# Gantry leaf clipper for floating seedling beds

## Who needs it and why
- Nurseries that float seedling trays on ponds clip the leaves several times a season. By hand this is slow and uneven, and the clippings rot on the trays.
- We want a rail-mounted gantry clipper. People push its frame along the pond, and a carriage with a rotary mower head crosses under power.
- We build 200 a year and sell through dealers, who assemble and service it.

## The bed
- Pond: 2,700 mm between paths, with its edges flush with them.
- Trays: 2,500 mm wide, centred in the pond.
- Paths: level, 300 mm wide on each side.

## Cutting
- Clip the full tray width, at least 300 mm per pass, in at most 12 s.
- Cutter speed: 2,800 rpm.
- Cutting height adjustable by hand over 150 mm with the catcher full. Lowest cut at most 30 mm above the paths.
- Height within 10 mm across the bed.
- Catch the clippings and carry 5 kg of them wet.

## Handling
- At most 65 kg empty.
- At most 70 N to push it along a level path, without tipping.

## Power and surroundings
- 230 V, 750 W, from 10 A earthed sockets to GB 1002.
- Wet use, IP44, 0 to 45 °C, with leaf sap and fertiliser.

## Safety
- A stop control within reach of each path.
- The cutter stops within 2 s of a stop command, loss of mains or removal of the catcher, and can't start without the catcher.

## Service
- Dealers replace wearing pieces with hand tools, without welding.

The designer's answer:

## What the bed asks of the machine

The wheels must stand on the paths, so I set the end frames 3,000 mm apart. Three load cases matter:

- **Midspan:** I allow 28 kg for carriage and head. With 5 kg of clippings that is 33 kg, or 324 N.
- **Pushing:** 62 kg at a rolling coefficient of 0.1 needs 61 N. At rail height, with the full bag 220 mm behind the rear wheels, the tipping moment is 61 × 0.5 + 49 × 0.22 = 41 N·m. The machine's weight resists with about 57 × 9.81 × 0.18 = 101 N·m.
- **Missed end switch:** 33 kg at 0.24 m/s brings 0.95 J.

## Choices that shape the machine

| Question | Chosen | Rejected, and why |
|---|---|---|
| Rails | two, 450 mm apart, head between them | One beam with the head 250 mm to its side: 81 N·m of twist, or 1,350 N on rollers 60 mm apart |
| Rail section | 30 × 60 profile, upright | 30 × 30 sags 36 mm under half the load |
| Traverse | friction rollers | Toothed belt: must be tensioned and kept clean over 3 m, though only the two ends need finding |
| Height | screw | Notched posts: the operator holds 18 kg while setting them |
| Blade drive | direct | Belt: adds a spindle, its bearings and a guard |

## Keeping the cut level over three metres

The section has about 256,000 mm⁴. With the bag full, the rear rail takes 14 + 5 × 625/450 = 21 kg and the front one 12 kg. As pinned beams (FL³/48EI) they sag 6.5 and 3.7 mm. At the blade's rear tip that makes 6.2 mm. The rails' own weight adds 1.2 mm and play in the head's guide 0.5 mm, about 8 mm in all.

Clamps grip the rails without drilling them. A set screw in each corner plate holds the span against knocks.

## Crossing on wet rails

A 24 V worm gear motor gives 2.2 N·m at 110 rpm. Equal gears take this to 42 mm tyres, for 240 mm/s and about 100 N.

- **Needed:** 324 N × 0.02 = 6.5 N.
- **Grip:** 0.8 × 120 N on the driven axle = 96 N dry. I expect about 55 N on slippery rails.
- **Axle:** 103 N × 35 mm on 12 mm bar gives 21 MPa at the bearing, and with the tooth load the gear's pin hole sees (2,500 + 5,300)/84 = 93 MPa.

Flanges guide the rollers, and keeper screws in the rails' inner slots stop the carriage lifting off. Photoelectric switches end each pass. Rubber buffers meet the upper crossbars if a switch misses.

## Height by hand

A Tr20 × 4 screw hangs on a thrust bearing and carries the head by a bronze nut. Its 4° lead angle is below the friction angle, and a nylon-tipped screw adds drag against shaking. Lifting 177 N takes 177 × 9 × tan 12.6° = 0.36 N·m, plus the drag of the tipped screw and of the pads, which the bag's offset loads. At a friction of 0.3 the pads add 2 × 49 × 400/104 × 0.3 = 113 N, which makes 0.58 N·m, or 10 N at the grip, before the tipped screw's drag.

Four angle posts slide between eight acetal pads. At the lowest cut 104 mm of post stays in them. Each pad is shimmed to 0.15 mm of play after welding, so the weldment needn't be machined.

## Cutting, catching and stopping

A 550 W brushless motor turns a 344 mm blade at 2,800 rpm, 50 m/s at the tip. Raised wings drive the clippings over a sloping vane into a bag of about 21 litres. It holds 5 kg if they pack to 0.24 kg/l.

When its 24 V run line drops, a relay puts the motor's windings on a resistor. The time constant is 0.005 × 293/3.8 = 0.39 s, so 1.7 s is more than four of them. Loss of mains drops the line too, but only once the 24 V supply has run down; that and the relay may take 0.3 s at most, still to be measured. Both emergency stops break this supply. An inductive switch that senses the bag's steel rim feeds the run line, so an absent bag brakes the blade and prevents a start.

## Leads that follow the carriage

Mains and 24 V cables, 6 mm each, run in a chain of 120 links with a 38 mm bend. A tow bar brings the chain's end 105 mm back from its arm. Without it, only 110 mm of chain would be left for the bend at the right end, and two quarter bends with the 64 mm of rise between them need 183 mm. Slack loops feed the head through its lift.

The controls hang in an IP66 box that opens downward, with plug-in leads. The live supply lead ends in a female coupler.

The mains cord runs along the front rail in clips and comes down on the path, 83 mm outside the wheels and clear of the deck. Straight down from the chain's anchor it would hang over the trays, about 300 mm in from the path and within reach of the water. Its splashproof GB 1002 plug has a 30 mA trip built in, as the trip in the inlet box doesn't guard the cord.

## Materials and processes at 200 a year

| Pieces | Material | Process | What it asks |
|---|---|---|---|
| Rails, legs, crossbars | 6063-T6 | sawn profile; legs and crossbars tapped | square ends |
| Chassis, cover, clamps, brackets, guard | DC01 | laser, fold, powder coat | open corners, bend radii |
| Chain arm | S355 | laser, fold | same |
| Cage | S235 | sawn angle, laser-cut plate, weld, zinc | slots that locate the posts |
| Deck | DC01, 1.52 mm | drawn, trimmed, pierced | 4° draft, round edges |
| Blade | stainless 420 | laser, bend, harden, grind | flat middle |
| Hub, axles | stainless 303 | turned; axles ground | round forms |
| Nut, bearing housing | phosphor bronze | turned | bores in line |
| Lift screw, gears | C45 | turned; gears hobbed | pinned joints |
| Rollers, pads | PA6, acetal | turned, sawn | plain sections |
| Bag frame's wires | S235 | bent wire, welded | one wire size |

Castors, sealed flange bearings, motors, chain, switches and enclosures are bought.

## Building and servicing it

1. Build the two end frames, and the head on the bench.
2. Fit bearings, drive and controls to the chassis. Push the head up from below and hang its screw.
3. Clamp the rails to the left frame, roll the carriage on, then clamp the right frame.
4. Fit chain, cover, handwheel and bag.

The blade comes off with two screws. Pads unscrew. With the carriage rolled off the rails, the rollers come off once their pins are driven out. New tyres are stretched on and glued.

## Check against the brief

| Target | Verdict |
|---|---|
| 2,500 mm trays | met: 2,848 mm swept from buffer to buffer; for 300 mm strips up to the trays' edges, set the switches to stop within 86 mm of the buffers |
| 2,700 mm pond, 300 mm paths | met: wheels 134 mm from the edge; the rail ends reach at most 262 mm over the path |
| 300 mm strip, 12 s | met: 344 mm; 10.4 s |
| 2,800 rpm | met by motor rating; speed in wet leaf to be tested |
| 150 mm of height, lowest 30 mm | met: 150 mm; 25 mm |
| Level within 10 mm | about 8 mm calculated, without the chassis' own flex; to be tested |
| 5 kg of clippings | strength, packing and how well wet leaf is caught to be tested |
| 65 kg empty | met: 57 kg estimated |
| 70 N push, no tipping | 61 N, to be tested; 41 against 101 N·m |
| 230 V, 750 W, GB 1002 | plug and voltage met; draw to be tested: 230 × 5.5 A × 0.6 = 759 W, so the driver's current limit must come down a little |
| IP44, wet, 0 to 45 °C, sap and fertiliser | to be tested, with the splashproof plug in the nursery's own sockets; if fertiliser eats the zinc on cage and screws, they must be stainless |
| Stop control at each path | one on each end frame, but only 441 mm above the path; ISO 13850 advises at least 0.6 m, so both must go up on brackets |
| 2 s cutter stop, bag interlock | 1.7 s calculated; to be tested |
| Hand-tool service | met; tyres also need glue |
| 200 a year | processes suit it; the deck's press tools are not costed |

Weak spots I accept, all but the last:
- Full height travel takes 37.5 turns.
- At the lowest cut the deck clears the paths by only 6 mm, before any sag (about 1 mm there).
- Nothing measures the step along the pond; the operator judges it.
- The mains cord lies loose on the path; the operator must keep it out of the wheels' way, out of the pond and clear of the deck, which sweeps the 95 mm of path next to the water. This stays open: the left end frame needs a cord reel or guide arm before release.

design.py (build123d, millimetres) builds the pieces and their assembly, and ends with product, the parts list, where each made piece names the folder of its shop programs. Its other words: bodies: what moves as one, the first standing still; joins: how the copies of a body hold; joints: a tree, each at 0 in the pose drawn; stops: copies that meet at the end of a range; loops: pins that close a linkage; couples: gears, screws, belts and cables; rolls: how it runs on the floor; cables: drawn only; order: each copy with the way it comes from, and how far; show: about six seconds of the product at work; along: threaded on before the wire is fixed; carries: the load of its use; yearly: how many are made in a year; spec: the ratings, loads, sizes and flows of such a product; drives: what moves each axis; tools: tool points with their payload. Part 1 of 4:

FILE: design.py
"""Gantry leaf clipper: a mower head on a carriage that crosses a seedling pond on two rails."""
from functools import cache
from math import acos, copysign, cos, degrees, pi, radians, sin, tan

from build123d import *


SIDES = (-1, 1)
CORNERS = [(a, b) for a in SIDES for b in SIDES]
QUARTERS = [(-1, -1, 0), (1, 1, 180), (1, -1, 90), (-1, 1, 270)]
ON_BASE = (Align.CENTER, Align.CENTER, Align.MIN)
UNDER_BASE = (Align.CENTER, Align.CENTER, Align.MAX)

# Stock and holes
GAUGE_20, GAUGE_18, GAUGE_16, GAUGE_14, GAUGE_13, GAUGE_12, GAUGE_10 = 0.91, 1.21, 1.52, 1.9, 2.28, 2.66, 3.42
THIN_PLATE, THICK_PLATE = 4.76, 6.35
CORNER_GAP = 0.6  # between the flanges of a folded box
CLEARANCE = {3: 3.4, 4: 4.5, 5: 5.5, 6: 6.6, 8: 9}  # ISO 273, medium
PITCH = {3: 0.5, 4: 0.7, 5: 0.8, 6: 1, 8: 1.25}
SUNK_HEAD = 2.24  # ISO 10642: head over thread diameter
PIN_D = 4  # ISO 8752 spring pins

# Frame, of 30 series profile with slot 8
CELL, PROFILE_R, CORE_D, CORE_TAP = 30, 2.5, 6.8, 18
SLOT_OPEN, SLOT_LIP, SLOT_WIDE, SLOT_KNEE, SLOT_DEEP = 8.2, 2.1, 16.6, 4.8, 9
VOID = [(11.5, 3.3), (8.5, 3.3), (3.8, 8)]  # a quarter of the hollow between two cells
TIE_SEAT_D, TIE_SEAT_DEEP = 14, 9.5
SPAN, TRACK, RAIL_TOP, RAIL_LENGTH = 3000, 450, 500, 3155
RAIL_IN, RAIL_OUT, RAIL_UNDER = (TRACK - CELL) / 2, (TRACK + CELL) / 2, RAIL_TOP - 2 * CELL
UPPER_SLOT, LOWER_SLOT = RAIL_TOP - CELL / 2, RAIL_UNDER + CELL / 2
WHEEL_D, WHEEL_W, CASTOR_H, CASTOR_T, CASTOR_GAP = 75, 32, 100, 2.5, 38  # each castor has a side brake
FOOT, FOOT_HOLES = (56, 74), (42, 60)
LEG_LENGTH, LEG_FOOT, LEG_Y = 320, CASTOR_H + THICK_PLATE, RAIL_IN - CELL
LEG_TOP, LEG_IN = LEG_FOOT + LEG_LENGTH, LEG_Y - CELL
LOW_BAR_RISE = 60
LOW_BAR_Z = LEG_FOOT + LOW_BAR_RISE
GUSSET, GUSSET_W, GUSSET_T, GUSSET_HOLE = 40, 28, 4, 25
CORNER_W, CORNER_TIP_W, CORNER_UP, CORNER_KNEE, CORNER_DOWN = 92, 46, 25, 86, 148  # heights from the rail's top
CLAMP_HOLES = [(0, 15), (-30, -76), (30, -76)]
SPAN_LOCK = (31, -CELL)  # a set screw keeps the span against the carriage's knocks
CLAMP_GAP = 0.4  # under both feet of the clamp, so that its screws squeeze the rail
CAP_T = 3

# Carriage
CARRIAGE_X = 82
COVER_L, COVER_W, COVER_H = 390, 401.6, 40  # 1 of room a side over the chassis, which a washer fills at each face screw
CHASSIS_TOP, COVER_GAP = 567, 10
CHASSIS_UNDER, COVER_TOP = CHASSIS_TOP - GAUGE_12, CHASSIS_TOP + COVER_GAP + GAUGE_18
CHASSIS_L, CHASSIS_W, CHASSIS_SIDE, CHASSIS_END = 386, 397.2, 39, 27
TOP_SCREWS, FACE_SCREW_X, FACE_SCREW_Z = (170, 160), 183, 552
WINDOW, WINDOW_AT = (170, 36), (60, 165)
TREAD_D, FLANGE_D, ROLLER_W, GROOVE_W = 42, 52, 40, 31.6
TYRE_SEAT, TYRE_W = 36, 12
AXLE_D, AXLE_X, AXLE_Z, AXLE_LENGTH = 12, 160, RAIL_TOP + TREAD_D / 2, TRACK + ROLLER_W + 2
BEARING_BOLTS, BEARING_FLANGE, GRUB_AT = 48, 5.5, 16
EAR_TIP_W = 24
SENSOR_Y, SENSOR_Z, SENSOR_OUT, SENSOR_IN, SENSOR_ROOT = -135, 480, 16, 30, 52
BUFFER_D, BUFFER_H, BUFFER_STUD, BUFFER_Y, BUFFER_Z, TAB_L, TAB_H = 25, 40, 12, 183, 474, 29, 26
TRAVEL = tuple(a * ((SPAN - CELL - CHASSIS_L) / 2 - BUFFER_H) - CARRIAGE_X for a in SIDES)  # from one end frame to the other
MODULE, TEETH, BACKLASH, GEAR_FACE, GEAR_HUB_D, GEAR_HUB_L, MESH_ANGLE = 1.5, 44, 0.15, 12, 24, 12, 25
DRIVE_X = AXLE_X - MODULE * TEETH * cos(radians(MESH_ANGLE))
DRIVE_Z = AXLE_Z - MODULE * TEETH * sin(radians(MESH_ANGLE))
DRIVE_Y, GEAR_Y, DRIVE_HOLES = -90, -86, (44, 40)
BRACKET_FOOT, BRACKET_HOLES = 34, [(-24, -22), (24, -22)]
GUARD_X, GUARD_Y, GUARD_Z, GUARD_SCREWS = (61.5, 186, 198.5), -57.5, (454, 536), [(84, -46), (132, -46)]

# Lift
LIFT, LEAD, SCREW_D, STEM_D, SEAT_D = (-80, 70), 4, 20, 15, 12  # Tr20 x 4 and its stroke
CREST_GAP, THREAD_ANGLE, THREAD_ROOT_W = 0.25, 30, 1.4  # ISO 2904: the screw is cut down to 15.5 and the nut out to 20.5, with 0.14 of backlash
CAGE, CAGE_TOP, CAGE_H, POST_LEG, ANGLE_T, ANGLE_ROOT = (96, 128), 478, 294, 19.05, 3, 4
POST_LENGTH, POST_SLOT = 330, 5  # the posts stand in slots and rise past the cage's top, so that 104 stay in the pads at the lowest cut
PAD_T, PAD_W, PAD_H, PAD_HOLE, PAD_PITCH, INSERT_D, INSERT_L = 6.35, 12.7, 140, 18, 110, 5, 4
PAD_PLAY, SHIM_T = 0.15, GAUGE_20  # each pad is set to this play after welding, by a shim of 0.3 to 1.9
GUIDE = tuple(side + 2 * (PAD_PLAY + PAD_T + SHIM_T + ANGLE_T) for side in CAGE)
GUIDE_FOOT, GUIDE_LEG, BAND_H = 320, 25.4, 70
POST_WINDOW = 31  # in the chassis: a guide post is welded into its corner, and the cage's post rises through it
DISC_D, DISC_PCD, DISC_TURN = 62, 50, 30  # flanges of nut and bearing housing
NUT_FLANGE, NUT_L, NUT_D, NUT_PILOT_D, NUT_PILOT_L = 8, 26, 30, 26, 4
HOUSING_FLANGE, HOUSING_D, HOUSING_UP, HOUSING_L = 6, 38, 4, CHASSIS_UNDER - CAGE_TOP - LIFT[1]  # heights from the chassis' underside
THRUST_SEAT_D, THRUST_FLOOR, DRAIN_D = 32, -7.5, 3
DRAG_Z, DRAG_L, DRAG_ACCESS_D = -12, 14, 7  # the nylon-tipped screw that keeps the height from creeping, and the hole for its key
THRUST_D, THRUST_H = 28, 9  # thrust ball bearing 51102
COLLAR_D, COLLAR_H, COLLAR_Z = 24, 10, CHASSIS_UNDER + THRUST_FLOOR + THRUST_H
NUT_Z = CAGE_TOP - THIN_PLATE
SCREW_FOOT, THREAD_LENGTH, SCREW_TAP = NUT_Z - NUT_L + LIFT[0], 180, 16
HANDWHEEL_D, HANDWHEEL_Z, HANDWHEEL_HUB, GRIP_ANGLE = 134, 657, 22, 72

# Head; the deck's heights count from its rim
PLATE_D, PLATE_TOP, DECK_PCD = 196, NUT_Z - CAGE_H, 172
DECK_WALL, DRAFT, DECK_PAD, DECK_END, DECK_BELOW = GAUGE_16, 4, 88, 224.7, -20
RIM_Z, LEAN = PLATE_TOP - THIN_PLATE - DECK_PAD, tan(radians(DRAFT))
BOWL_R, BOWL_H, LIP_OUT, LIP_H, TAIL_X = 184, 80, 9, 11, 142
BOWL = [(BOWL_R - BOWL_H * LEAN, BOWL_H, 30), (134, BOWL_H, 20), (113, 63, 8), (101, DECK_PAD, 6)]  # r, z, rounding
NOSE = dict(side=[(-247, DECK_BELOW), (-100, DECK_BELOW), (-100, 65), (-243, 52)], left=-133, right=133, edge=12, corner=28)
CHUTE = dict(side=[(92, DECK_BELOW), (250, DECK_BELOW), (250, 133), (159, 121, 45), (92, 40)], left=20, right=TAIL_X, edge=16)
TAIL = dict(side=[(70, DECK_BELOW), (250, DECK_BELOW), (250, 100), (70, 56)], left=-TAIL_X, right=70, edge=16)
MOTOR_D, MOTOR_L, MOTOR_PCD, SPIGOT_D = 86, 108, 66, 45
SHAFT_D, SHAFT_SHOULDER, SHAFT_END, KEY_W, KEY_L = 14, 20, 60, 5, 28  # DIN 6885 key
HUB_L, HUB_D, HUB_FLANGE_D, HUB_FLANGE, HUB_PILOT_D, HUB_PILOT_L, BLADE_BOLTS = 52, 28, 56, 10, 22, 3, 42
BLADE_L, BLADE_W, EDGE_L, EDGE_ANGLE = 344, 50, 80, 30
WING_X, WING_L, WING_ROOT, WING_W, WING_ANGLE, WING_R = 134, 60, 30, 20, 35, 5
BLADE_TOP = PLATE_TOP - SHAFT_SHOULDER - HUB_L
DRIVER, DRIVER_X, DRIVER_FOOT, DRIVER_GLANDS = (30, 64, 102), DECK_PCD / 2 * cos(radians(30)), 2, 32
TAIL_Y, TAIL_FLANGE, TAIL_EAR = DECK_END + 0.3, 30, (13, 162)
TAIL_BOLT_Y, TAIL_BOLTS = 208, (22, 64)
ROD_D, ROD_Z, ROD_LENGTH = 7.938, 150, 310  # 5/16 inch bar
OUTLET_X, SILL_Z, OUTLET_TOP, OUTLET_CHUTE = 126, 36, 85, (36, 114)  # as wide as the tail, and higher in the chute
VANE_X, VANE_R, VANE_ANGLE = 136.5, 182, 15  # the tunnel's floor
BAG_W, CLOTH, BAG_R, WIRE_D, UNHOOK = 300, 1, 12.5, 5, 140
MOUTH_Y, MOUTH_FOOT, MOUTH_HEAD, HOOK_NOTCH = TAIL_Y + GAUGE_14, 28, 161, (138, 148)
BAG_Y = MOUTH_Y + GAUGE_18 - CLOTH
BAG = [(BAG_Y, MOUTH_FOOT), (BAG_Y, 8), (456, 72), (582, 360), (420, 360), (BAG_Y, MOUTH_HEAD + CLOTH)]  # y, z
ZIP_W, HEM_CLIP_L, HEM_CLIP_T = 8, 270, 1
BAG_SWITCH_AT, BAG_SWITCH_L, BAG_SWITCH_SINK, SWITCH_NUT_H = (-10, 106), 40, 0.5, 6  # x, z

# Drag chain 10 x 15, R38. Its two 6 mm chain cables are made for a radius of 5 diameters; they lie at 8, and the links stop at 6.3
LINK_PITCH, LINK_H, LINK_W, LINK_ROOM, LINK_TURN = 20, 15, 22, (15, 10), 30.5
BEND_LINKS, LEAD_D, LANES = 7.5, 6, 7
LINKS, LYING_LINKS, MIDDLE_LINK = 120, 45, 110  # all, those that never lift, and where the two halves meet
CHAIN_START, CHAIN_Y, SHELF_Z, CHAIN_RISE = -985, -292, 394, 140
CHAIN_Z, END_HOLES, END_CLAMP = SHELF_Z + LINK_H / 2, (20, 30), 39
ANCHOR_X, ANCHOR_W, REST_X, REST_PITCH, REST_W, SHELF_Y = -1013, 46, -765, 452, 62, -312
ARM_X, ARM_W, ARM_END, ARM_KNEE, ARM_TOE, ARM_HOLES = 53, 30, -58, -272, -26, (-148, -94)
TOE_HOLES, TOW_PIVOT = (-10, 4), -105  # along x from the arm; the chain is towed so far out, and is so long, that the carriage reaches both end frames
CHAIN_END = CARRIAGE_X + ARM_X + TOW_PIVOT
CORD_D, CLIP_REACH, CLIP_WALL, PLUG, PLUG_AT = 8, 13, 1.5, (44, 84, 50), (-1606, -1090)
CORD_CLIP_AT, TWIN_CLIP_AT = (-1025, -268), (-83, -128.5)
RAIL_CLIPS_X = (-1170, -1400, -1572)  # on the front rail; the last is beyond the end frame, so that the cord drops outside the wheels

# Inlet box behind the front rail, and a button station outside each end frame
INLET, INLET_X, INLET_DROP, INLET_SCREWS, INLET_GLANDS, GLAND_L, LUG_T = (110, 46, 28), -865, 14, 90, (28, 50), 18, 3
STATION, STATION_Y, STATION_SCREWS, STATION_BUTTONS, STATION_GLAND_L = (90, 50, 40), -85, 106, 44, 8
SLOT_COVER_L, SLOT_COVER_PITCH, SLOT_LEAD, FRAME_EARTH_X, EARTH_GLAND = 240, 355, 5.8, -885, 27
EARTH_WASHER = (6.1, 18, 1.4)  # bridges the rail's slot under the earth lug, and its teeth cut through the anodising

# Controls, in a sealed box that opens downward; measured from the lift screw
BOX, BOX_Y, BOX_WALL, BOX_CORNER, BOX_FLANGE, BOX_SCREWS = (250, 110, 88), 135, 4, 16, (286, 90, 3), (269, 70)
LID_H, LID_SCREWS, GASKET_W, GASKET_H, GASKET_GROOVE = 12, (238, 98), 2, 2.5, 2
BOX_TOP, BOX_FRONT = CHASSIS_UNDER - COVER_GAP, BOX_Y - BOX[1] / 2
PANEL_RISE, PANEL_SCREWS = 5, (227, 56)
PANEL_Z = BOX_TOP - BOX_WALL - PANEL_RISE - GAUGE_16
BREAKER, BREAKER_AT = (32, 26, 28), (84, WINDOW_AT[1])
PORTS = {"mains in": (-96, 502), "mains out": (73, 480), "stations": (-73, 502), "motor": (-73, 480), "driver": (73, 502),
         "left sensor": (-96, 480), "right sensor": (96, 502), "bag switch": (96, 480)}  # x, z of the M12 sockets in the front wall
PORT_OUT, PORT_IN, PORT_PLUG_L, PORT_NOSE = 5, 14, 40, 9
SUPPLY, SUPPLY_AT, SUPPLY_SCREWS = (99, 82, 30), (-58.5, BOX_Y), 55
CONTACTOR, CONTACTOR_AT, CONTACTOR_SCREWS = (34, 50, 36), (84, 118), 46
EARTH_PILLAR, EARTH_BOSS, CHASSIS_EARTH_AT, HEAD_EARTH_AT = (116, BOX_Y, 479), (-20, BOX_FRONT - 3, 520), (-20, 42), (10, 52)
BOARD, BOARD_AT, BOARD_SCREWS, BOARD_RISE = (64, 90, 1.6), (25, BOX_Y), (56, 82), 8
BOARD_Z = PANEL_Z - BOARD_RISE
SOCKETS = {"motor": (-24, -8, 2), "supply": (-22.75, 31, 3), "stations": (-21.5, 14.5, 4), "sensor": (0, -38, 6),
           "blade": (16, 24, 9)}  # x, y, poles of the JST XH headers; no two are alike
SOCKET_H = 10


# ---------------------------------------------------------------- Sketch helpers

def outline(points):
    """A polygon; a third number rounds that corner."""
    with BuildSketch(mode=Mode.PRIVATE) as sketch:
        area = sum(a[0] * b[1] - a[1] * b[0] for a, b in zip(points, [*points[1:], points[0]]))
        Polygon(*[p[:2] for p in points[::1 if area > 0 else -1]], align=None)
        for x, y, radius in (p for p in points if len(p) == 3):
            fillet(sketch.vertices().sort_by_distance((x, y, 0))[0], radius)
    return sketch.sketch


def shifted(a, b, c, by):
    """The corner b of the path a, b, c, moved to the left."""
    u, v = ((Vector(*q[:2]) - Vector(*p[:2])).normalized() for p, q in ((a, b) if a else (b, c), (b, c) if c else (a, b)))
    step = Vector(-u.Y - v.Y, u.X + v.X) * (by / (1 + u.dot(v)))
    return (b[0] + step.X, b[1] + step.Y, *[radius - copysign(by, u.cross(v).Z) for radius in b[2:]])


def beside(path, by):
    """An open path, moved to its left."""
    return [shifted(a, b, c, by) for a, b, c in zip([None, *path], path, [*path[1:], None])]


def inside(points, by):
    """An anticlockwise polygon, moved inward."""
    return beside([points[-1], *points, points[0]], by)[1:-1]


def folded(path, thickness, radius=None):
    """The section of a folded sheet that lies to the left of the path; the inside radius is one thickness unless given."""
    face = [path[0]]
    for a, b, c in zip(path, path[1:], path[2:]):
        turns_left = (b[0] - a[0]) * (c[1] - b[1]) > (b[1] - a[1]) * (c[0] - b[0])
        face.append((*b, (radius or thickness) + thickness * turns_left))
    face.append(path[-1])
    return outline(face + beside(face, thickness)[::-1])


def mirrored(half):
    """The points of a right half, and those of the left."""
    return [*half, *[(-p[0], *p[1:]) for p in half[::-1]]]


def grid(size, centre=(0, 0)):
    return [(centre[0] + a * size[0] / 2, centre[1] + b * size[1] / 2) for a, b in CORNERS]


def heels(size):
    """The corners of a rectangle, each turned so that x and y point along its sides."""
    return [Pos(a * size[0] / 2, b * size[1] / 2) * Rot(0, 0, turn) for a, b, turn in QUARTERS]


def pair(spacing, centre=(0, 0)):
    return [(centre[0] + a * spacing / 2, centre[1]) for a in SIDES]


def ring(diameter, count, start=0):
    return [(diameter / 2 * cos(a), diameter / 2 * sin(a)) for a in (radians(start + 360 * k / count) for k in range(count))]


def turned(points):
    """A solid of revolution about z, from (radius, z) points."""
    with BuildPart(mode=Mode.PRIVATE) as solid:
        with BuildSketch(Plane.XZ):
            add(outline(points))
        revolve(axis=Axis.Z)
    return solid.part


DISC_HOLES, DECK_HOLES, MOTOR_HOLES = ring(DISC_PCD, 4, DISC_TURN), ring(DECK_PCD, 6, 30), ring(MOTOR_PCD, 4, 45)


# ---------------------------------------------------------------- Frame

@cache
def profile(cells):
    """The extruded section, 30 along x and one or two cells along y."""
    face = CELL / 2
    slot = outline(mirrored([(SLOT_OPEN / 2, face - SLOT_DEEP), (SLOT_WIDE / 2, face - SLOT_KNEE), (SLOT_WIDE / 2, face - SLOT_LIP),
                             (SLOT_OPEN / 2, face - SLOT_LIP), (SLOT_OPEN / 2, face)]))
    with BuildSketch(mode=Mode.PRIVATE) as section:
        RectangleRounded(CELL, cells * CELL, PROFILE_R)
        for turn in (0, 180):
            with Locations(Rot(0, 0, turn) * Pos(0, (cells - 1) * face)):
                Circle(CORE_D / 2, mode=Mode.SUBTRACT)
                with Locations(Rot(0, 0, -90), Rot(0, 0, 0), Rot(0, 0, 90)):
                    add(slot, mode=Mode.SUBTRACT)
        if cells == 2:
            add(outline(mirrored([(x, -y) for x, y in VOID[::-1]] + VOID)), mode=Mode.SUBTRACT)
    return section.sketch


def make_rail():
    with BuildPart() as rail:
        with BuildSketch(Plane.YZ):
            add(profile(2))
        extrude(amount=RAIL_LENGTH)
    return rail.part


def make_leg():
    with BuildPart() as leg:
        with BuildSketch():
            add(profile(2))
        extrude(amount=LEG_LENGTH)
        with GridLocations(0, CELL, 1, 2):
            Cylinder(8 / 2, CORE_TAP, align=ON_BASE, mode=Mode.SUBTRACT)
        with Locations((0, -CELL / 2, LEG_LENGTH)):
            Hole(8 / 2, CORE_TAP)
        with Locations(Plane((0, CELL, LOW_BAR_RISE), z_dir=(0, 1, 0))):
            CounterBoreHole(CLEARANCE[8] / 2, TIE_SEAT_D / 2, TIE_SEAT_DEEP)
    return leg.part


def make_upper_crossbar():
    with BuildPart() as bar:
        with BuildSketch(Plane.YZ):
            add(profile(2))
        extrude(amount=RAIL_IN - THICK_PLATE, both=True)
        with Locations(*[(a * (RAIL_IN - THICK_PLATE), 0, b * CELL / 2) for a, b in CORNERS]):
            Cylinder(8 / 2, 2 * CORE_TAP, rotation=(0, 90, 0), mode=Mode.SUBTRACT)
        with Locations(*[(a * (LEG_Y - CELL / 2), 0, CELL) for a in SIDES]):
            CounterBoreHole(CLEARANCE[8] / 2, TIE_SEAT_D / 2, TIE_SEAT_DEEP)
    return bar.part


def make_lower_crossbar():
    with BuildPart() as bar:
        with BuildSketch(Plane.YZ):
            add(profile(1))
        extrude(amount=LEG_IN, both=True)
        with Locations(*pair(2 * LEG_IN)):
            Cylinder(8 / 2, 2 * CORE_TAP, rotation=(0, 90, 0), mode=Mode.SUBTRACT)
    return bar.part


CORNER_SCREWS = [(0, LEG_TOP + CELL - RAIL_TOP + a * CELL / 2) for a in SIDES]


def make_corner_plate():
    """Its fork straddles the leg."""
    fork, crotch = CELL / 2 + 0.3, LEG_TOP + 2 - RAIL_TOP
    with BuildPart() as plate:
        with BuildSketch():
            add(outline(mirrored([(fork, crotch, 1.5), (fork, -CORNER_DOWN, 1.5), (CORNER_TIP_W / 2, -CORNER_DOWN, 3),
                                  (CORNER_W / 2, -CORNER_KNEE, 20), (CORNER_W / 2, CORNER_UP, 8)])))
        extrude(amount=-THICK_PLATE)
        with Locations(*CLAMP_HOLES, SPAN_LOCK):
            Hole(6 / 2)
        with Locations(*CORNER_SCREWS):
            CounterSinkHole(CLEARANCE[8] / 2, SUNK_HEAD * 8 / 2, counter_sink_angle=90)
    return plate.part


def make_rail_clamp():
    top, under, notch = 0.4, -2 * CELL, CELL / 2 + 3
    with BuildPart() as clamp:
        with BuildSketch(Plane.YZ):
            add(folded([(-CORNER_KNEE, CLAMP_GAP), (under, CLAMP_GAP), (under, CELL), (top, CELL), (top, CLAMP_GAP), (CORNER_UP, CLAMP_GAP)], GAUGE_13))
        extrude(amount=CORNER_W / 2, both=True)
        with Locations((0, -CORNER_KNEE)):
            Box(2 * notch, 2 * CELL, 16, mode=Mode.SUBTRACT)
        ends = clamp.edges().filter_by(Axis.Z).group_by(Axis.Y)
        fillet(ends[0] + ends[-1], 8)
        with Locations(*CLAMP_HOLES):
            Hole(7 / 2)
    return clamp.part


def make_foot_plate():
    with BuildPart() as plate:
        with BuildSketch():
            RectangleRounded(*FOOT, 5)
        extrude(amount=-THICK_PLATE)
        with Locations(*grid(FOOT_HOLES)):
            Hole(6 / 2)
        with GridLocations(0, CELL, 1, 2):
            CounterSinkHole(CLEARANCE[8] / 2, SUNK_HEAD * 8 / 2, counter_sink_angle=90)
    return plate.part


def make_chain_rest():
    """The origin is at its screw, under the rail."""
    web, lip, shelf = -CELL / 2 - 3, SHELF_Y + TRACK / 2, SHELF_Z - RAIL_UNDER
    with BuildPart() as rest:
        with BuildSketch(Plane.YZ):
            add(folded([(12, 0), (web, 0), (web, shelf), (lip, shelf), (lip, shelf + 14)], GAUGE_12))
        extrude(amount=REST_W / 2, both=True)
        Hole(CLEARANCE[6] / 2)
    return rest.part


ANCHOR_SCREWS = pair(24)


def make_chain_anchor():
    """The origin is between its screws, on the rail's front."""
    shelf = SHELF_Z - GAUGE_12 - LOWER_SLOT
    with BuildPart() as anchor:
        with BuildSketch(Plane.YZ):
            add(folded([(SHELF_Y + RAIL_OUT, shelf), (0, shelf), (0, 24)], GAUGE_12))
        extrude(amount=ANCHOR_W / 2, both=True)
        with Locations(Plane.XZ), Locations(*ANCHOR_SCREWS):
            Hole(CLEARANCE[6] / 2)
        with Locations(*[(CHAIN_START - x - ANCHOR_X, CHAIN_Y + RAIL_OUT) for x in END_HOLES]):
            Hole(CLEARANCE[3] / 2)
        with Locations((CORD_CLIP_AT[0] - ANCHOR_X, CORD_CLIP_AT[1] + RAIL_OUT)):
            Hole(CLEARANCE[6] / 2)
    return anchor.part


ARM_FOOT = CHAIN_Z + CHAIN_RISE + LINK_H / 2 + GAUGE_12 - COVER_TOP


def make_chain_arm():
    with BuildPart() as arm:
        with BuildSketch(Plane.YZ):
            add(folded([(CHAIN_Y - LINK_W / 2, ARM_FOOT), (ARM_KNEE, ARM_FOOT), (ARM_KNEE, 0), (ARM_END, 0)], GAUGE_10))
        extrude(amount=ARM_W / 2, both=True)
        with Locations((ARM_TOE / 2, CHAIN_Y, ARM_FOOT)):
            Box(-ARM_TOE, LINK_W, GAUGE_10, align=ON_BASE)
        ends = arm.edges().filter_by(Axis.Z).group_by(Axis.Y)
        fillet(ends[0] + ends[1] + ends[-1], 2)
        with Locations(*[(0, y) for y in ARM_HOLES]):
            Hole(CLEARANCE[5] / 2)
        with Locations(*[(x, CHAIN_Y) for x in TOE_HOLES]):
            Hole(CLEARANCE[3] / 2)
    return arm.part


def make_tow_bar():
    """Lies on the chain's last links, and takes its moving end out beyond the arm."""
    tip = TOW_PIVOT - END_CLAMP
    with BuildPart() as bar:
        with BuildSketch(), Locations(((tip + ARM_W / 2) / 2, 0)):
            RectangleRounded(ARM_W / 2 - tip, LINK_W, 2)
        extrude(amount=-GAUGE_12)
        with Locations(*[(TOW_PIVOT - x, 0) for x in END_HOLES]):
            Hole(CLEARANCE[3] / 2)
        with Locations(*[(x, 0) for x in TOE_HOLES]):
            CounterSinkHole(CLEARANCE[3] / 2, SUNK_HEAD * 3 / 2, counter_sink_angle=90)
    return bar.part


# ---------------------------------------------------------------- Carriage

def channel(width, depth, thickness):
    """A folded channel that opens downward, by its outside sizes."""
    return folded([(width / 2, -depth), (width / 2, 0), (-width / 2, 0), (-width / 2, -depth)], thickness)


COVER_POSTS = grid(TOP_SCREWS) + [(ARM_X, y) for y in ARM_HOLES]


def make_cover():
    relief = 3 * GAUGE_18
    with BuildPart() as cover:
        with BuildSketch(Plane.YZ):
            add(channel(COVER_W, COVER_H, GAUGE_18))
        extrude(amount=COVER_L / 2 - relief, both=True)
        with BuildSketch(Plane.XZ):
            add(channel(COVER_L, COVER_H, GAUGE_18))
        extrude(amount=COVER_W / 2 - relief, both=True)
        with Locations(*[(0, a * (COVER_W - GAUGE_18) / 2, -COVER_H) for a in SIDES]):  # the flanges close the corners
            Box(COVER_L, GAUGE_18, COVER_H - relief, align=ON_BASE)
        with Locations(*[(a * (COVER_L - GAUGE_18) / 2, 0, -COVER_H) for a in SIDES]):
            Box(GAUGE_18, COVER_W - 2 * (GAUGE_18 + CORNER_GAP), COVER_H - relief, align=ON_BASE)
        with BuildSketch():
            Circle(STEM_D / 2 + 1)
            with Locations(WINDOW_AT):
                RectangleRounded(*WINDOW, 3)
            with Locations(*COVER_POSTS):
                Circle(6 / 2)
        extrude(amount=-GAUGE_18, mode=Mode.SUBTRACT)
        with Locations(Plane.XZ), Locations(*pair(2 * FACE_SCREW_X, (0, FACE_SCREW_Z - COVER_TOP))):
            Hole(6.5 / 2)
        with Locations(Plane.YZ.offset(-COVER_L / 2)), Locations((0, CHASSIS_UNDER + DRAG_Z - COVER_TOP)):
            Hole(DRAG_ACCESS_D / 2, 2 * GAUGE_18)
    return cover.part


NUTS_UNDER, NUTS_OVER = COVER_POSTS, grid(BOX_SCREWS, (0, BOX_Y)) + GUARD_SCREWS
BRACKET_SCREWS = [(DRIVE_X + x, DRIVE_Y + y) for x, y in BRACKET_HOLES]


def make_chassis():
    """A tray under the cover, with an ear for each axle bearing and tabs for the buffers and the end sensors"""
    relief, axle, keeper = 3 * GAUGE_12, AXLE_Z - CHASSIS_TOP, UPPER_SLOT - CHASSIS_TOP
    near, end = AXLE_X - EAR_TIP_W / 2, CHASSIS_L / 2
    sensor, buffer = SENSOR_Z - CHASSIS_TOP, BUFFER_Z - CHASSIS_TOP
    side = [(2 * AXLE_X - end, -CHASSIS_SIDE, 3), (2 * AXLE_X - end, axle - 9, 5), (near, axle - 22, 5), (near, buffer - TAB_H / 2, 4),
            (end - relief, buffer - TAB_H / 2), (end - relief, axle - 16, 5), (end, axle - 9, 5), (end, -relief)]
    tab = [(end, CHASSIS_W / 2 - TAB_L), (end, CHASSIS_W / 2), (AXLE_X, CHASSIS_W / 2)]
    with BuildPart() as chassis:
        with BuildSketch(Plane.YZ):
            add(channel(CHASSIS_W, CHASSIS_SIDE, GAUGE_12))
        extrude(amount=end - relief, both=True)
        with BuildSketch(Plane.XZ):
            add(channel(CHASSIS_L, CHASSIS_END, GAUGE_12))
        extrude(amount=CHASSIS_W / 2 - relief, both=True)
        with BuildSketch(*[Plane.XZ.offset(a * (CHASSIS_W - GAUGE_12) / 2) for a in SIDES]):
            add(outline(mirrored(side)))
        extrude(amount=GAUGE_12 / 2, both=True)
        with BuildSketch(*[Plane.YZ.offset(a * (CHASSIS_L - GAUGE_12) / 2) for a in SIDES]):
            with Locations((SENSOR_Y, sensor)):
                add(outline([(-9, -12, 8), (12, -12, 8), (12, -CHASSIS_END - sensor), (12 - SENSOR_ROOT, -CHASSIS_END - sensor)]))
                Circle(12.5 / 2, mode=Mode.SUBTRACT)
        extrude(amount=GAUGE_12 / 2, both=True)
        with BuildSketch(Plane.XY.offset(buffer)):
            add(folded(tab, GAUGE_12))
            mirror(about=Plane.XZ)
            mirror(about=Plane.YZ)
        extrude(amount=TAB_H / 2, both=True)
        with Locations(Plane.YZ), Locations(*pair(2 * BUFFER_Y, (0, buffer))):
            Hole(CLEARANCE[6] / 2)
        with Locations(Plane.YZ.offset(-end)), Locations((0, DRAG_Z - GAUGE_12)):
            Hole(DRAG_ACCESS_D / 2, 2 * GAUGE_12)
        with BuildSketch(Plane.XZ):
            with Locations(*pair(2 * AXLE_X, (0, axle))):
                Circle(16 / 2)
                with Locations(*pair(BEARING_BOLTS)):
                    Circle(CLEARANCE[6] / 2)
            with Locations(*pair(2 * AXLE_X, (0, keeper))):
                Circle(CLEARANCE[6] / 2)
            with Locations(*pair(2 * FACE_SCREW_X, (0, FACE_SCREW_Z - CHASSIS_TOP))):
                Circle(CLEARANCE[5] / 2)
        extrude(amount=CHASSIS_W, both=True, mode=Mode.SUBTRACT)
        with BuildSketch():
            Circle((HOUSING_D + 0.3) / 2)
            with Locations(*grid([side - POST_WINDOW for side in GUIDE])):
                Rectangle(POST_WINDOW, POST_WINDOW)
            with Locations(BREAKER_AT):
                RectangleRounded(WINDOW[1], WINDOW[1], 3)
            for d, places in ((4, [CHASSIS_EARTH_AT]), (5, NUTS_UNDER + NUTS_OVER + DISC_HOLES), (6, [TWIN_CLIP_AT])):
                with Locations(*places):
                    Circle(CLEARANCE[d] / 2)
            with Locations(*BRACKET_SCREWS):  # slots, to set the gears' mesh
                SlotOverall(8, CLEARANCE[5])
        extrude(amount=-GAUGE_12, mode=Mode.SUBTRACT)
    return chassis.part


def angle(leg, wall):
    return outline([(0, 0), (leg, 0), (leg, wall), (wall, wall), (wall, leg), (0, leg)])


PAD_SCREWS = [(PAD_H + a * PAD_PITCH) / 2 for a in SIDES]


def make_guide_post():
    with BuildPart() as post:
        with BuildSketch():
            add(angle(GUIDE_LEG, ANGLE_T))
        extrude(amount=CHASSIS_TOP - GUIDE_FOOT)
        with Locations(Plane.YZ, Plane.XZ), Locations(*[(PAD_HOLE, z) for z in PAD_SCREWS]):
            Hole(CLEARANCE[4] / 2)
    return post.part


def guide_band(side):
    with BuildPart() as band:
        with BuildSketch():
            Rectangle(side - 2 * GUIDE_LEG, BAND_H)
        extrude(amount=GAUGE_14)
    return band.part


def make_front_band():
    return guide_band(GUIDE[0])


def make_side_band():
    return guide_band(GUIDE[1])


def make_slide_pad():
    """A flat strip on each leg of a guide post, clear of the angle's root"""
    with BuildPart() as pad:
        Box(PAD_W, PAD_H, PAD_T)
        with GridLocations(0, PAD_PITCH, 1, 2):
            Hole(INSERT_D / 2)
    return pad.part


def make_pad_shim():
    """Slips in from the side behind a loosened pad"""
    with BuildPart() as shim:
        with BuildSketch():
            Rectangle(PAD_W, PAD_H)
            with Locations((PAD_W / 2, 0)), GridLocations(0, PAD_PITCH, 1, 2):
                SlotCenterToCenter(PAD_W, CLEARANCE[4], mode=Mode.SUBTRACT)
        extrude(amount=SHIM_T)
    return shim.part


def make_motor_bracket():
    """The origin is on the gear motor's shaft and face. The plate shuts the gear guard from the front."""
    top, (left, step, right), (low, high) = CHASSIS_UNDER - DRIVE_Z, (x - DRIVE_X for x in GUARD_X), (z - DRIVE_Z for z in GUARD_Z)
    with BuildPart() as bracket:
        with BuildSketch(Plane.YZ.offset(left)):
            add(folded([(GAUGE_12, low), (GAUGE_12, top), (-BRACKET_FOOT, top)], GAUGE_12))
        extrude(amount=step - left)
        with Locations((0, 0, low)):
            Box(right, GAUGE_12, high - low, align=Align.MIN)
        corners = bracket.edges().filter_by(Axis.Y)
        fillet(corners.filter_by_position(Axis.Z, low - 1, high + 1), 3)
        with Locations(*BRACKET_HOLES):
            Hole(CLEARANCE[5] / 2)
        with Locations(Plane.XZ):
            Hole(22.3 / 2)
            with Locations((AXLE_X - DRIVE_X, AXLE_Z - DRIVE_Z)):
                Hole(AXLE_D / 2 + 2)
            with Locations(*grid(DRIVE_HOLES)):
                Hole(CLEARANCE[5] / 2)
    return bracket.part


def make_gear_guard():
    """A tray behind, under and on both sides of the gears; the axle passes through it"""
    (left, step, right), (low, high), relief, top = GUARD_X, GUARD_Z, 3 * GAUGE_18, CHASSIS_UNDER - GAUGE_18
    with BuildPart() as guard:
        for end, upper in ((step, [(GUARD_Y, top), (GUARD_Y + 21, top)]), (right - relief, [(GUARD_Y, high)])):
            with BuildSketch(Plane.YZ.offset(left + relief)):
                add(folded([(GEAR_Y, low), (GUARD_Y, low), *upper], GAUGE_18))
            extrude(amount=end - left - relief)
        for wall, upper in (([(right, GEAR_Y), (right, GUARD_Y), (step, GUARD_Y)], high), ([(step, GUARD_Y), (left, GUARD_Y), (left, GEAR_Y)], top - relief)):
            with BuildSketch(Plane.XY.offset(low + relief)):
                add(folded(wall, GAUGE_18))
            extrude(amount=upper - low - relief)
        with Locations(Plane.XZ), Locations((AXLE_X, AXLE_Z)):
            Hole(AXLE_D / 2 + 2)
        with Locations(*[(x, y, top) for x, y in GUARD_SCREWS]):
            Hole(6 / 2)
    return guard.part


AXLE_PINS = (-TRACK / 2, GEAR_Y + GEAR_HUB_L / 2, TRACK / 2)


def make_axle():
    with BuildPart() as axle:
        Cylinder(AXLE_D / 2, AXLE_LENGTH)
        chamfer(axle.edges().filter_by(GeomType.CIRCLE), 1)
        with Locations(Plane.YZ), Locations(*[(0, z) for z in AXLE_PINS]):
            Hole(PIN_D / 2)
    return axle.part


AXLE_BORE = AXLE_D + 0.03
ROLLER_HALF = [(AXLE_BORE / 2, ROLLER_W / 2 - 0.5), (AXLE_BORE / 2 + 0.5, ROLLER_W / 2), (FLANGE_D / 2 - 1, ROLLER_W / 2),
               (FLANGE_D / 2, ROLLER_W / 2 - 1), (FLANGE_D / 2, GROOVE_W / 2 + 1), (FLANGE_D / 2 - 1, GROOVE_W / 2), (TYRE_SEAT / 2, GROOVE_W / 2)]


def make_roller():
    with BuildPart() as roller:
        with BuildSketch(Plane.XZ):
            add(outline(ROLLER_HALF + [(r, -z) for r, z in ROLLER_HALF[::-1]]))
        revolve(axis=Axis.Z)
        with Locations(Plane.YZ):  # the pin lies between the two tyres
            Hole(PIN_D / 2)
    return roller.part


def gear_outline():
    """Involute teeth of 20 degrees, the first on +x."""
    pitch, pressure = MODULE * TEETH / 2, radians(20)
    base, root, tip = pitch * cos(pressure), pitch - 1.25 * MODULE, pitch + MODULE

    def flank(tooth, side):
        points = []
        for r in (root, (root + tip) / 2, tip):
            roll = acos(base / r)
            half = (pi * MODULE / 2 - BACKLASH) / (2 * pitch) + tan(pressure) - pressure - tan(roll) + roll
            points.append(Vector(r, 0).rotate(Axis.Z, 360 * tooth / TEETH + side * degrees(half)))
        return points

    with BuildSketch(mode=Mode.PRIVATE) as teeth:
        with BuildLine():
            for k in range(TEETH):
                ThreePointArc(*flank(k, -1))
                RadiusArc(flank(k, -1)[2], flank(k, 1)[2], -tip)
                ThreePointArc(*flank(k, 1))
                Line(flank(k, 1)[0], flank(k + 1, -1)[0])
        make_face()
    return teeth.sketch


def make_spur_gear():
    with BuildPart() as gear:
        with BuildSketch(Plane.XY.offset(GEAR_HUB_L)):
            add(gear_outline())
        extrude(amount=GEAR_FACE, dir=(0, 0, 1))
        Cylinder(GEAR_HUB_D / 2, GEAR_HUB_L, align=ON_BASE)
        Hole(AXLE_BORE / 2)
        chamfer(gear.edges(Select.LAST).filter_by(GeomType.CIRCLE), 0.5)
        with Locations(Plane.YZ), Locations((0, GEAR_HUB_L / 2)):
            Hole(PIN_D / 2)
    return gear.part


# ---------------------------------------------------------------- Lift

NUT_BORE, SEAT_FROM = SCREW_D - LEAD, HANDWHEEL_Z - SCREW_FOOT
SCREW_LENGTH = SEAT_FROM + HANDWHEEL_HUB
SCREW_PINS = (COLLAR_Z + COLLAR_H / 2 - SCREW_FOOT, SEAT_FROM + HANDWHEEL_HUB / 2)
STEM_R, SEAT_R = (STEM_D - 0.08) / 2, (SEAT_D - 0.04) / 2
SCREW_THREAD = [(SCREW_D / 2 - 2, 0), (SCREW_D / 2, 2), (SCREW_D / 2, THREAD_LENGTH)]
SCREW_STEM = [(STEM_R, THREAD_LENGTH), (STEM_R, SEAT_FROM - 0.5), (STEM_R - 0.5, SEAT_FROM), (SEAT_R, SEAT_FROM),
              (SEAT_R, SCREW_LENGTH - 1), (SEAT_R - 1, SCREW_LENGTH)]


def thread_groove(root, mouth):
    """One turn of a right-hand trapezoidal groove between two radii."""
    half = THREAD_ROOT_W / 2 + abs(mouth - root) * tan(radians(THREAD_ANGLE / 2))
    with BuildPart(mode=Mode.PRIVATE) as groove:
        with BuildLine() as path:
            Helix(LEAD, LEAD, root)
        with BuildSketch(Plane.XZ):
            add(outline([(root, -THREAD_ROOT_W / 2), (mouth, -half), (mouth, half), (root, THREAD_ROOT_W / 2)]))
        sweep(path=path.wire(), is_frenet=True)
    return groove.part


def make_lift_screw():
    groove = thread_groove(NUT_BORE / 2 - CREST_GAP, SCREW_D / 2 + 0.5)
    with BuildPart() as screw:
        with BuildSketch(Plane.XZ):
            add(outline([(0, 0), *SCREW_THREAD, *SCREW_STEM, (0, SCREW_LENGTH)]))
        revolve(axis=Axis.Z)
        with Locations(*[(0, 0, z) for z in range(-LEAD, THREAD_LENGTH + LEAD, LEAD)]):
            add(groove, mode=Mode.SUBTRACT)
        Cylinder(8 / 2, SCREW_TAP, align=ON_BASE, mode=Mode.SUBTRACT)
        Cylinder(6.8 / 2, SCREW_TAP + 4, align=ON_BASE, mode=Mode.SUBTRACT)
        with Locations(Plane.YZ), Locations(*[(0, z) for z in SCREW_PINS]):
            Hole(PIN_D / 2)
    return screw.part


NUT_BODY = [(NUT_D / 2 - 0.5, -NUT_L), (NUT_D / 2, 0.5 - NUT_L), (NUT_D / 2, -NUT_FLANGE), (DISC_D / 2, -NUT_FLANGE)]
NUT_PILOT = [(NUT_PILOT_D / 2 - 0.5, NUT_PILOT_L), (NUT_PILOT_D / 2, NUT_PILOT_L - 0.5), (NUT_PILOT_D / 2, 0), (DISC_D / 2, 0)]
NUT_GROOVE_Z = (SCREW_FOOT - NUT_Z + LEAD * (180 - GRIP_ANGLE) / 360) % LEAD  # where the screw's crest passes +x


def make_lift_nut():
    groove = thread_groove(SCREW_D / 2 + CREST_GAP, NUT_BORE / 2 - 0.5)
    with BuildPart() as nut:
        with BuildSketch(Plane.XZ):
            add(outline([(NUT_BORE / 2, -NUT_L), *NUT_BODY, *NUT_PILOT[::-1], (NUT_BORE / 2, NUT_PILOT_L)]))
        revolve(axis=Axis.Z)
        with Locations(*[(0, 0, NUT_GROOVE_Z - z) for z in range(0, NUT_L + 3 * LEAD, LEAD)]):
            add(groove, mode=Mode.SUBTRACT)
        with Locations(*DISC_HOLES):
            Hole(5 / 2)
    return nut.part


HOUSING_BODY = [(HOUSING_D / 2 - 0.5, -HOUSING_L), (HOUSING_D / 2, 0.5 - HOUSING_L), (HOUSING_D / 2, -HOUSING_FLANGE), (DISC_D / 2, -HOUSING_FLANGE)]
HOUSING_RIM = [(HOUSING_D / 2 - 1, HOUSING_UP), (HOUSING_D / 2, HOUSING_UP - 1), (HOUSING_D / 2, 0), (DISC_D / 2, 0)]
HOUSING_BORE = [(THRUST_SEAT_D / 2 + 0.5, HOUSING_UP), (THRUST_SEAT_D / 2, HOUSING_UP - 0.5), (THRUST_SEAT_D / 2, THRUST_FLOOR),
                (STEM_D / 2 + 0.5, THRUST_FLOOR), (STEM_D / 2, THRUST_FLOOR - 0.5), (STEM_D / 2, -HOUSING_L)]
DRAINS = ring(THRUST_D, 2, 90)


def make_bearing_housing():
    """Hangs under the chassis; its rim stands above it, and the bearing's seat drains downward."""
    with BuildPart() as housing:
        with BuildSketch(Plane.XZ):
            add(outline([*HOUSING_BODY, *HOUSING_RIM[::-1], *HOUSING_BORE]))
        revolve(axis=Axis.Z)
        with Locations(*DISC_HOLES):
            Hole(5 / 2)
        with Locations(*DRAINS):
            Hole(DRAIN_D / 2)
        with Locations((0, 0, DRAG_Z)):
            Cylinder(5 / 2, HOUSING_D, rotation=(0, -90, 0), align=ON_BASE, mode=Mode.SUBTRACT)
    return housing.part


def make_thrust_collar():
    with BuildPart() as collar:
        Cylinder(COLLAR_D / 2, COLLAR_H, align=ON_BASE)
        chamfer(collar.edges().filter_by(GeomType.CIRCLE), 0.5)
        Hole(STEM_D / 2)
        with Locations(Plane.YZ), Locations((0, COLLAR_H / 2)):
            Hole(PIN_D / 2)
    return collar.part


def make_cage_post():
    with BuildPart() as post:
        with BuildSketch():
            add(angle(POST_LEG, ANGLE_T))
        extrude(amount=POST_LENGTH)
    return post.part


def make_cage_top():
    """The posts are clamped against its corners for welding."""
    with BuildPart() as top:
        with BuildSketch():
            RectangleRounded(CAGE[0] - 2 * ANGLE_T, CAGE[1] - 2 * ANGLE_T, ANGLE_ROOT)
            Circle((NUT_PILOT_D + 0.6) / 2, mode=Mode.SUBTRACT)
            with Locations(*DISC_HOLES):
                Circle(6 / 2, mode=Mode.SUBTRACT)
            with Locations(HEAD_EARTH_AT):
                Circle(4.8 / 2, mode=Mode.SUBTRACT)
        extrude(amount=THIN_PLATE)
    return top.part


def make_motor_plate():
    with BuildPart() as plate:
        with BuildSketch():
            Circle(PLATE_D / 2)
            Circle((SPIGOT_D + 0.3) / 2, mode=Mode.SUBTRACT)
            with Locations(*DECK_HOLES, *MOTOR_HOLES):
                Circle(CLEARANCE[6] / 2, mode=Mode.SUBTRACT)
            with Locations(*heels(CAGE)):
                add(angle(POST_LEG + 0.5, POST_SLOT), mode=Mode.SUBTRACT)
        extrude(amount=THIN_PLATE)
    return plate.part


# ---------------------------------------------------------------- Head

def deck_hump(wall, side, left, right, edge, corner=0):
    """The nose, chute or tail: a side view between two drafted flanks, with rounded edges."""
    front = [(left - 50 * LEAN, -50), (right + 50 * LEAN, -50), (right - 200 * LEAN, 200), (left + 200 * LEAN, 200)]
    with BuildPart(mode=Mode.PRIVATE) as hump:
        with BuildSketch(Plane.YZ):
            add(outline(inside(side, wall)))
        extrude(amount=2 * BOWL_R, both=True)
        with BuildSketch(Plane.XZ):
            add(outline(inside(front, wall)))
        extrude(amount=2 * BOWL_R, both=True, mode=Mode.INTERSECT)
        if corner:
            fillet([e for e in hump.edges() if e.center().Y < -BOWL_R and abs(e.tangent_at(0.5).Z) > 0.9], corner - wall)
        top = [e for face in hump.faces() if face.normal_at().Z > 0.3 for e in face.edges()]
        fillet([e for e in top if abs(e.tangent_at(0.5).X) < 0.9 or e.center().Y < -BOWL_R], edge - wall)
    return hump.part


@cache
def deck_form(wall):
    """The deck as a solid: its outside, or with a wall the punch inside it."""
    with BuildPart(mode=Mode.PRIVATE) as form:
        with BuildSketch(Plane.XZ.rotated((0, 0, 180))):
            add(outline(inside([(-wall, DECK_BELOW), (BOWL_R - DECK_BELOW * LEAN, DECK_BELOW), *BOWL, (-wall, DECK_PAD)], wall)))
        revolve(axis=Axis.Z)
        for sizes, blend in ((NOSE, 10), (CHUTE, 8), (TAIL, 8)):
            add(deck_hump(wall, **sizes))
            seams = form.edges(Select.NEW).filter_by_position(Axis.Z, DECK_BELOW / 2, BOWL_R)
            fillet(seams.filter_by_position(Axis.Y, -2 * BOWL_R, DECK_END + 20), blend + wall)
        step = LIP_OUT - wall - (DECK_BELOW + wall) * LEAN
        flank, nose, front = TAIL_X + step, NOSE["right"] + step, NOSE["side"][0][0] - step + 1
        with BuildPart() as lip:  # the step round the rim stiffens the skirt
            with BuildSketch(Plane.XY.offset(DECK_BELOW + wall)) as plan:
                Circle(BOWL_R + step)
                add(outline(mirrored([(nose, front, NOSE["corner"] + step), (nose, 0), (flank, 0), (flank, TAIL["side"][1][0] + 9)])))
                fillet([v for v in plan.vertices() if BOWL_R / 2 < abs(v.Y) < BOWL_R], 8 + wall)
            extrude(amount=LIP_H - DECK_BELOW - 2 * wall, taper=DRAFT)
            fillet(lip.faces().sort_by(Axis.Z)[-1].edges(), 6 - wall)
    return form.part


def tail_flank(side):
    """A drafted flank of the deck's tail, at the rim under its bolts: z points out of it, x up along it."""
    return Plane((side * TAIL_X, TAIL_BOLT_Y, 0), x_dir=(-side * LEAN, 0, 1), z_dir=(side, 0, LEAN))


def make_deck():
    with BuildPart() as deck:
        add(deck_form(0))
        split(bisect_by=Plane.XY)
        split(bisect_by=Plane.XZ.offset(-DECK_END))
        add(deck_form(DECK_WALL), mode=Mode.SUBTRACT)
        with Locations(*pair(2 * TAIL_X, (0, TAIL_Y))):  # room for the tail plate's bends
            Box(28, 2 * GAUGE_14 + 0.2, 2 * ROD_Z, mode=Mode.SUBTRACT)
        Hole(25 / 2)
        with Locations(*DECK_HOLES):
            Hole(CLEARANCE[6] / 2)
        with Locations(*MOTOR_HOLES):
            Hole(13 / 2)
        with Locations(*map(tail_flank, SIDES)), Locations(*[(z, 0) for z in TAIL_BOLTS]):
            Hole(CLEARANCE[5] / 2, 2 * DECK_WALL)
    return deck.part


HUB_PILOT = [(HUB_PILOT_D / 2 - 0.5, -HUB_PILOT_L), (HUB_PILOT_D / 2, 0.5 - HUB_PILOT_L), (HUB_PILOT_D / 2, 0), (HUB_FLANGE_D / 2, 0)]
HUB_BODY = [(HUB_D / 2 - 1, HUB_L), (HUB_D / 2, HUB_L - 1), (HUB_D / 2, HUB_FLANGE), (HUB_FLANGE_D / 2, HUB_FLANGE)]
HUB_BORE = [(SHAFT_D / 2 + 0.3, HUB_L), (SHAFT_D / 2, HUB_L - 0.3), (SHAFT_D / 2, -HUB_PILOT_L)]
KEYWAY_TO = SHAFT_D / 2 + 2.3


def make_blade_hub():
    with BuildPart() as hub:
        with BuildSketch(Plane.XZ):
            add(outline([*HUB_PILOT, *HUB_BODY[::-1], *HUB_BORE]))
        revolve(axis=Axis.Z)
        with Locations((KEYWAY_TO / 2, 0)):
            Box(KEYWAY_TO, KEY_W, 2 * HUB_L, mode=Mode.SUBTRACT)
        with Locations(*pair(BLADE_BOLTS)):
            Hole(6 / 2)
    return hub.part

def make_blade():
    """It turns anticlockwise from above; the wing behind each edge blows the clippings into the bag."""
    wing_tip = (-WING_ROOT - WING_W * cos(radians(WING_ANGLE)), WING_W * sin(radians(WING_ANGLE)))
    bevel = [(BLADE_W / 2, 0), (BLADE_W / 2, GAUGE_12), (BLADE_W / 2 - GAUGE_12 / tan(radians(EDGE_ANGLE)), GAUGE_12)]
    with BuildPart() as blade:
        with BuildSketch():
            Rectangle(BLADE_L, BLADE_W)
            Circle((HUB_PILOT_D + 0.3) / 2, mode=Mode.SUBTRACT)
            with Locations(*pair(BLADE_BOLTS)):
                Circle(CLEARANCE[6] / 2, mode=Mode.SUBTRACT)
        extrude(amount=GAUGE_12)
        for end in (Plane.YZ, Plane.YZ.rotated((0, 0, 180))):
            with BuildSketch(end.offset(WING_X)):
                add(folded([wing_tip, (-WING_ROOT, 0), (0, 0)], GAUGE_12, WING_R))
            extrude(amount=WING_L / 2, both=True)
            with BuildSketch(end.offset(BLADE_L / 2)):
                add(outline(bevel))
            extrude(amount=-EDGE_L, mode=Mode.SUBTRACT)
    return blade.part


def outlet():
    step, top = OUTLET_CHUTE
    return outline([(*corner, 8) for corner in ((-OUTLET_X, SILL_Z), (OUTLET_X, SILL_Z), (OUTLET_X, top), (step, top), (step, OUTLET_TOP), (-OUTLET_X, OUTLET_TOP))])


def make_tail_plate():
    """A frame round the outlet, on which the bag's mouth bears; its two ears carry the bag's rod. The origin is the deck's."""
    low, high = TAIL_EAR
    wall = mirrored([(TAIL_X - 8 - z * LEAN, z) for z in (0, ROD_Z)])
    with BuildPart() as plate:
        with BuildSketch(Plane((TAIL_X, TAIL_Y, 0), x_dir=(1, 0, LEAN), z_dir=(-LEAN, 0, 1)).offset(low)):
            add(folded([(-14, 0), (0, 0), (0, -TAIL_FLANGE)], GAUGE_14))
        extrude(amount=high - low)
        with Locations(tail_flank(1)):
            with Locations(*[(z, 0) for z in TAIL_BOLTS]):
                Hole(6.5 / 2)
            with Locations((ROD_Z / cos(radians(DRAFT)), 0)):
                Hole(8.4 / 2)
        mirror(about=Plane.YZ)
        with BuildSketch(Plane.XZ.offset(-TAIL_Y)):
            add(outline(wall))
        extrude(amount=-GAUGE_14)
        with BuildSketch(Plane.XZ.offset(-TAIL_Y)):
            add(outlet())
            with Locations(BAG_SWITCH_AT):
                Circle(13 / 2)
        extrude(amount=-GAUGE_14, mode=Mode.SUBTRACT)
    return plate.part


def make_guide_vane():
    """The floor of the tunnel: it rises from the blade's circle to the outlet's sill."""
    reach = [(TAIL_Y - (VANE_R ** 2 - x ** 2) ** 0.5) / cos(radians(VANE_ANGLE)) for x in (VANE_X, 0)]
    with BuildPart() as vane:
        with BuildSketch() as plan:
            with BuildLine():
                Polyline(mirrored([(VANE_X, -reach[0]), (VANE_X, 0)]))
                ThreePointArc((-VANE_X, -reach[0]), (0, -reach[1]), (VANE_X, -reach[0]))
            make_face()
            fillet(plan.vertices().group_by(Axis.Y)[0], 2)
        extrude(amount=GAUGE_14, dir=(0, 0, 1))
    return vane.part


def make_bag_rod():
    with BuildPart() as rod:
        Cylinder(ROD_D / 2, ROD_LENGTH)
    return rod.part


# The wire frame that spreads the bag and hooks over the rod
HOOK_R, HOOP_R, HOOP_X = (ROD_D + WIRE_D) / 2, BAG_R - WIRE_D / 2, BAG_W / 2 - CLOTH - WIRE_D / 2
HOOP_CORNERS = beside(BAG, CLOTH + WIRE_D / 2)
HEM_CORNERS = beside(HOOP_CORNERS, HEM_CLIP_T)


def hoop_path():
    """Corners of the wire's centre line, from the bag's mouth round to the hook."""
    mouth, *corners, end = HOOP_CORNERS
    top, crown = corners[-1], ROD_Z + HOOK_R
    neck = end[0] + (crown - end[1]) * (top[0] - end[0]) / (top[1] - end[1])
    hook = TAIL_BOLT_Y - HOOK_R - 0.5
    return [(mouth[0], crown - WIRE_D), *[(*p, HOOP_R) for p in corners], (neck, crown, HOOP_R), (hook, crown, HOOK_R + 0.5), (hook, ROD_Z - 12)]


def make_bag_hoop():
    points = hoop_path()
    with BuildPart() as hoop:
        with BuildLine() as path:
            FilletPolyline(*[p[:2] for p in points], radius=[p[2] for p in points[1:-1]])
        with BuildSketch(Plane((*points[0], 0), z_dir=(0, -1, 0))):
            Circle(WIRE_D / 2)
        sweep(path=path.wire())
    return hoop.part


def along_hoop(corner, toward, distance, corners=HOOP_CORNERS):
    start, end = (Vector(0, *corners[k]) for k in (corner, toward))
    return start + (end - start).normalized() * distance


BRACE_FOOT = along_hoop(2, 3, 12)
BRACE = Vector(0, BAG_Y - 12, ROD_Z + HOOK_R) - BRACE_FOOT


def make_bag_brace():
    """Ties the hook and the hoop's free end to the far corner of the bag's floor."""
    with BuildPart() as brace:
        Cylinder(WIRE_D / 2, round(BRACE.length), align=ON_BASE)
    return brace.part


def make_bag_stay():
    with BuildPart() as stay:
        Cylinder(WIRE_D / 2, 2 * HOOP_X - WIRE_D)
    return stay.part


def make_bag_mouth():
    """The rim of the bag's frame: it bears on the tail plate, and the bag switch senses it"""
    notch_x, notch_z = HOOK_NOTCH
    edge = HOOP_X + WIRE_D / 2
    with BuildPart() as mouth:
        with BuildSketch():
            add(outline(mirrored([(edge, MOUTH_FOOT, 2), (edge, notch_z, 2), (notch_x, notch_z, 2), (notch_x, MOUTH_HEAD, 2)])))
            add(outlet(), mode=Mode.SUBTRACT)
        extrude(amount=-GAUGE_18)
    return mouth.part


def bag_band(width):
    """Runs round the frame from the foot of the mouth to its head."""
    with BuildPart() as band:
        with BuildSketch(Plane.YZ):
            add(folded(BAG, CLOTH, BAG_R))
        extrude(amount=width)
    return band.part


def make_bag_wrap():
    return bag_band(BAG_W - 2 * CLOTH - ZIP_W)


def make_bag_side():
    with BuildPart() as side:
        with BuildSketch():
            add(outline([*[(*p, BAG_R + CLOTH) for p in BAG[1:-1]], BAG[-1]]))
        extrude(amount=CLOTH)
    return side.part


# ---------------------------------------------------------------- Controls

def box_plan(inset):
    """The control box's plan inside its four corner screws."""
    x, y = BOX[0] / 2, BOX[1] / 2
    return outline([(*p, 3) for p in inside(mirrored([(x - BOX_CORNER, -y), (x, BOX_CORNER - y), (x, y - BOX_CORNER), (x - BOX_CORNER, y)]), inset)])
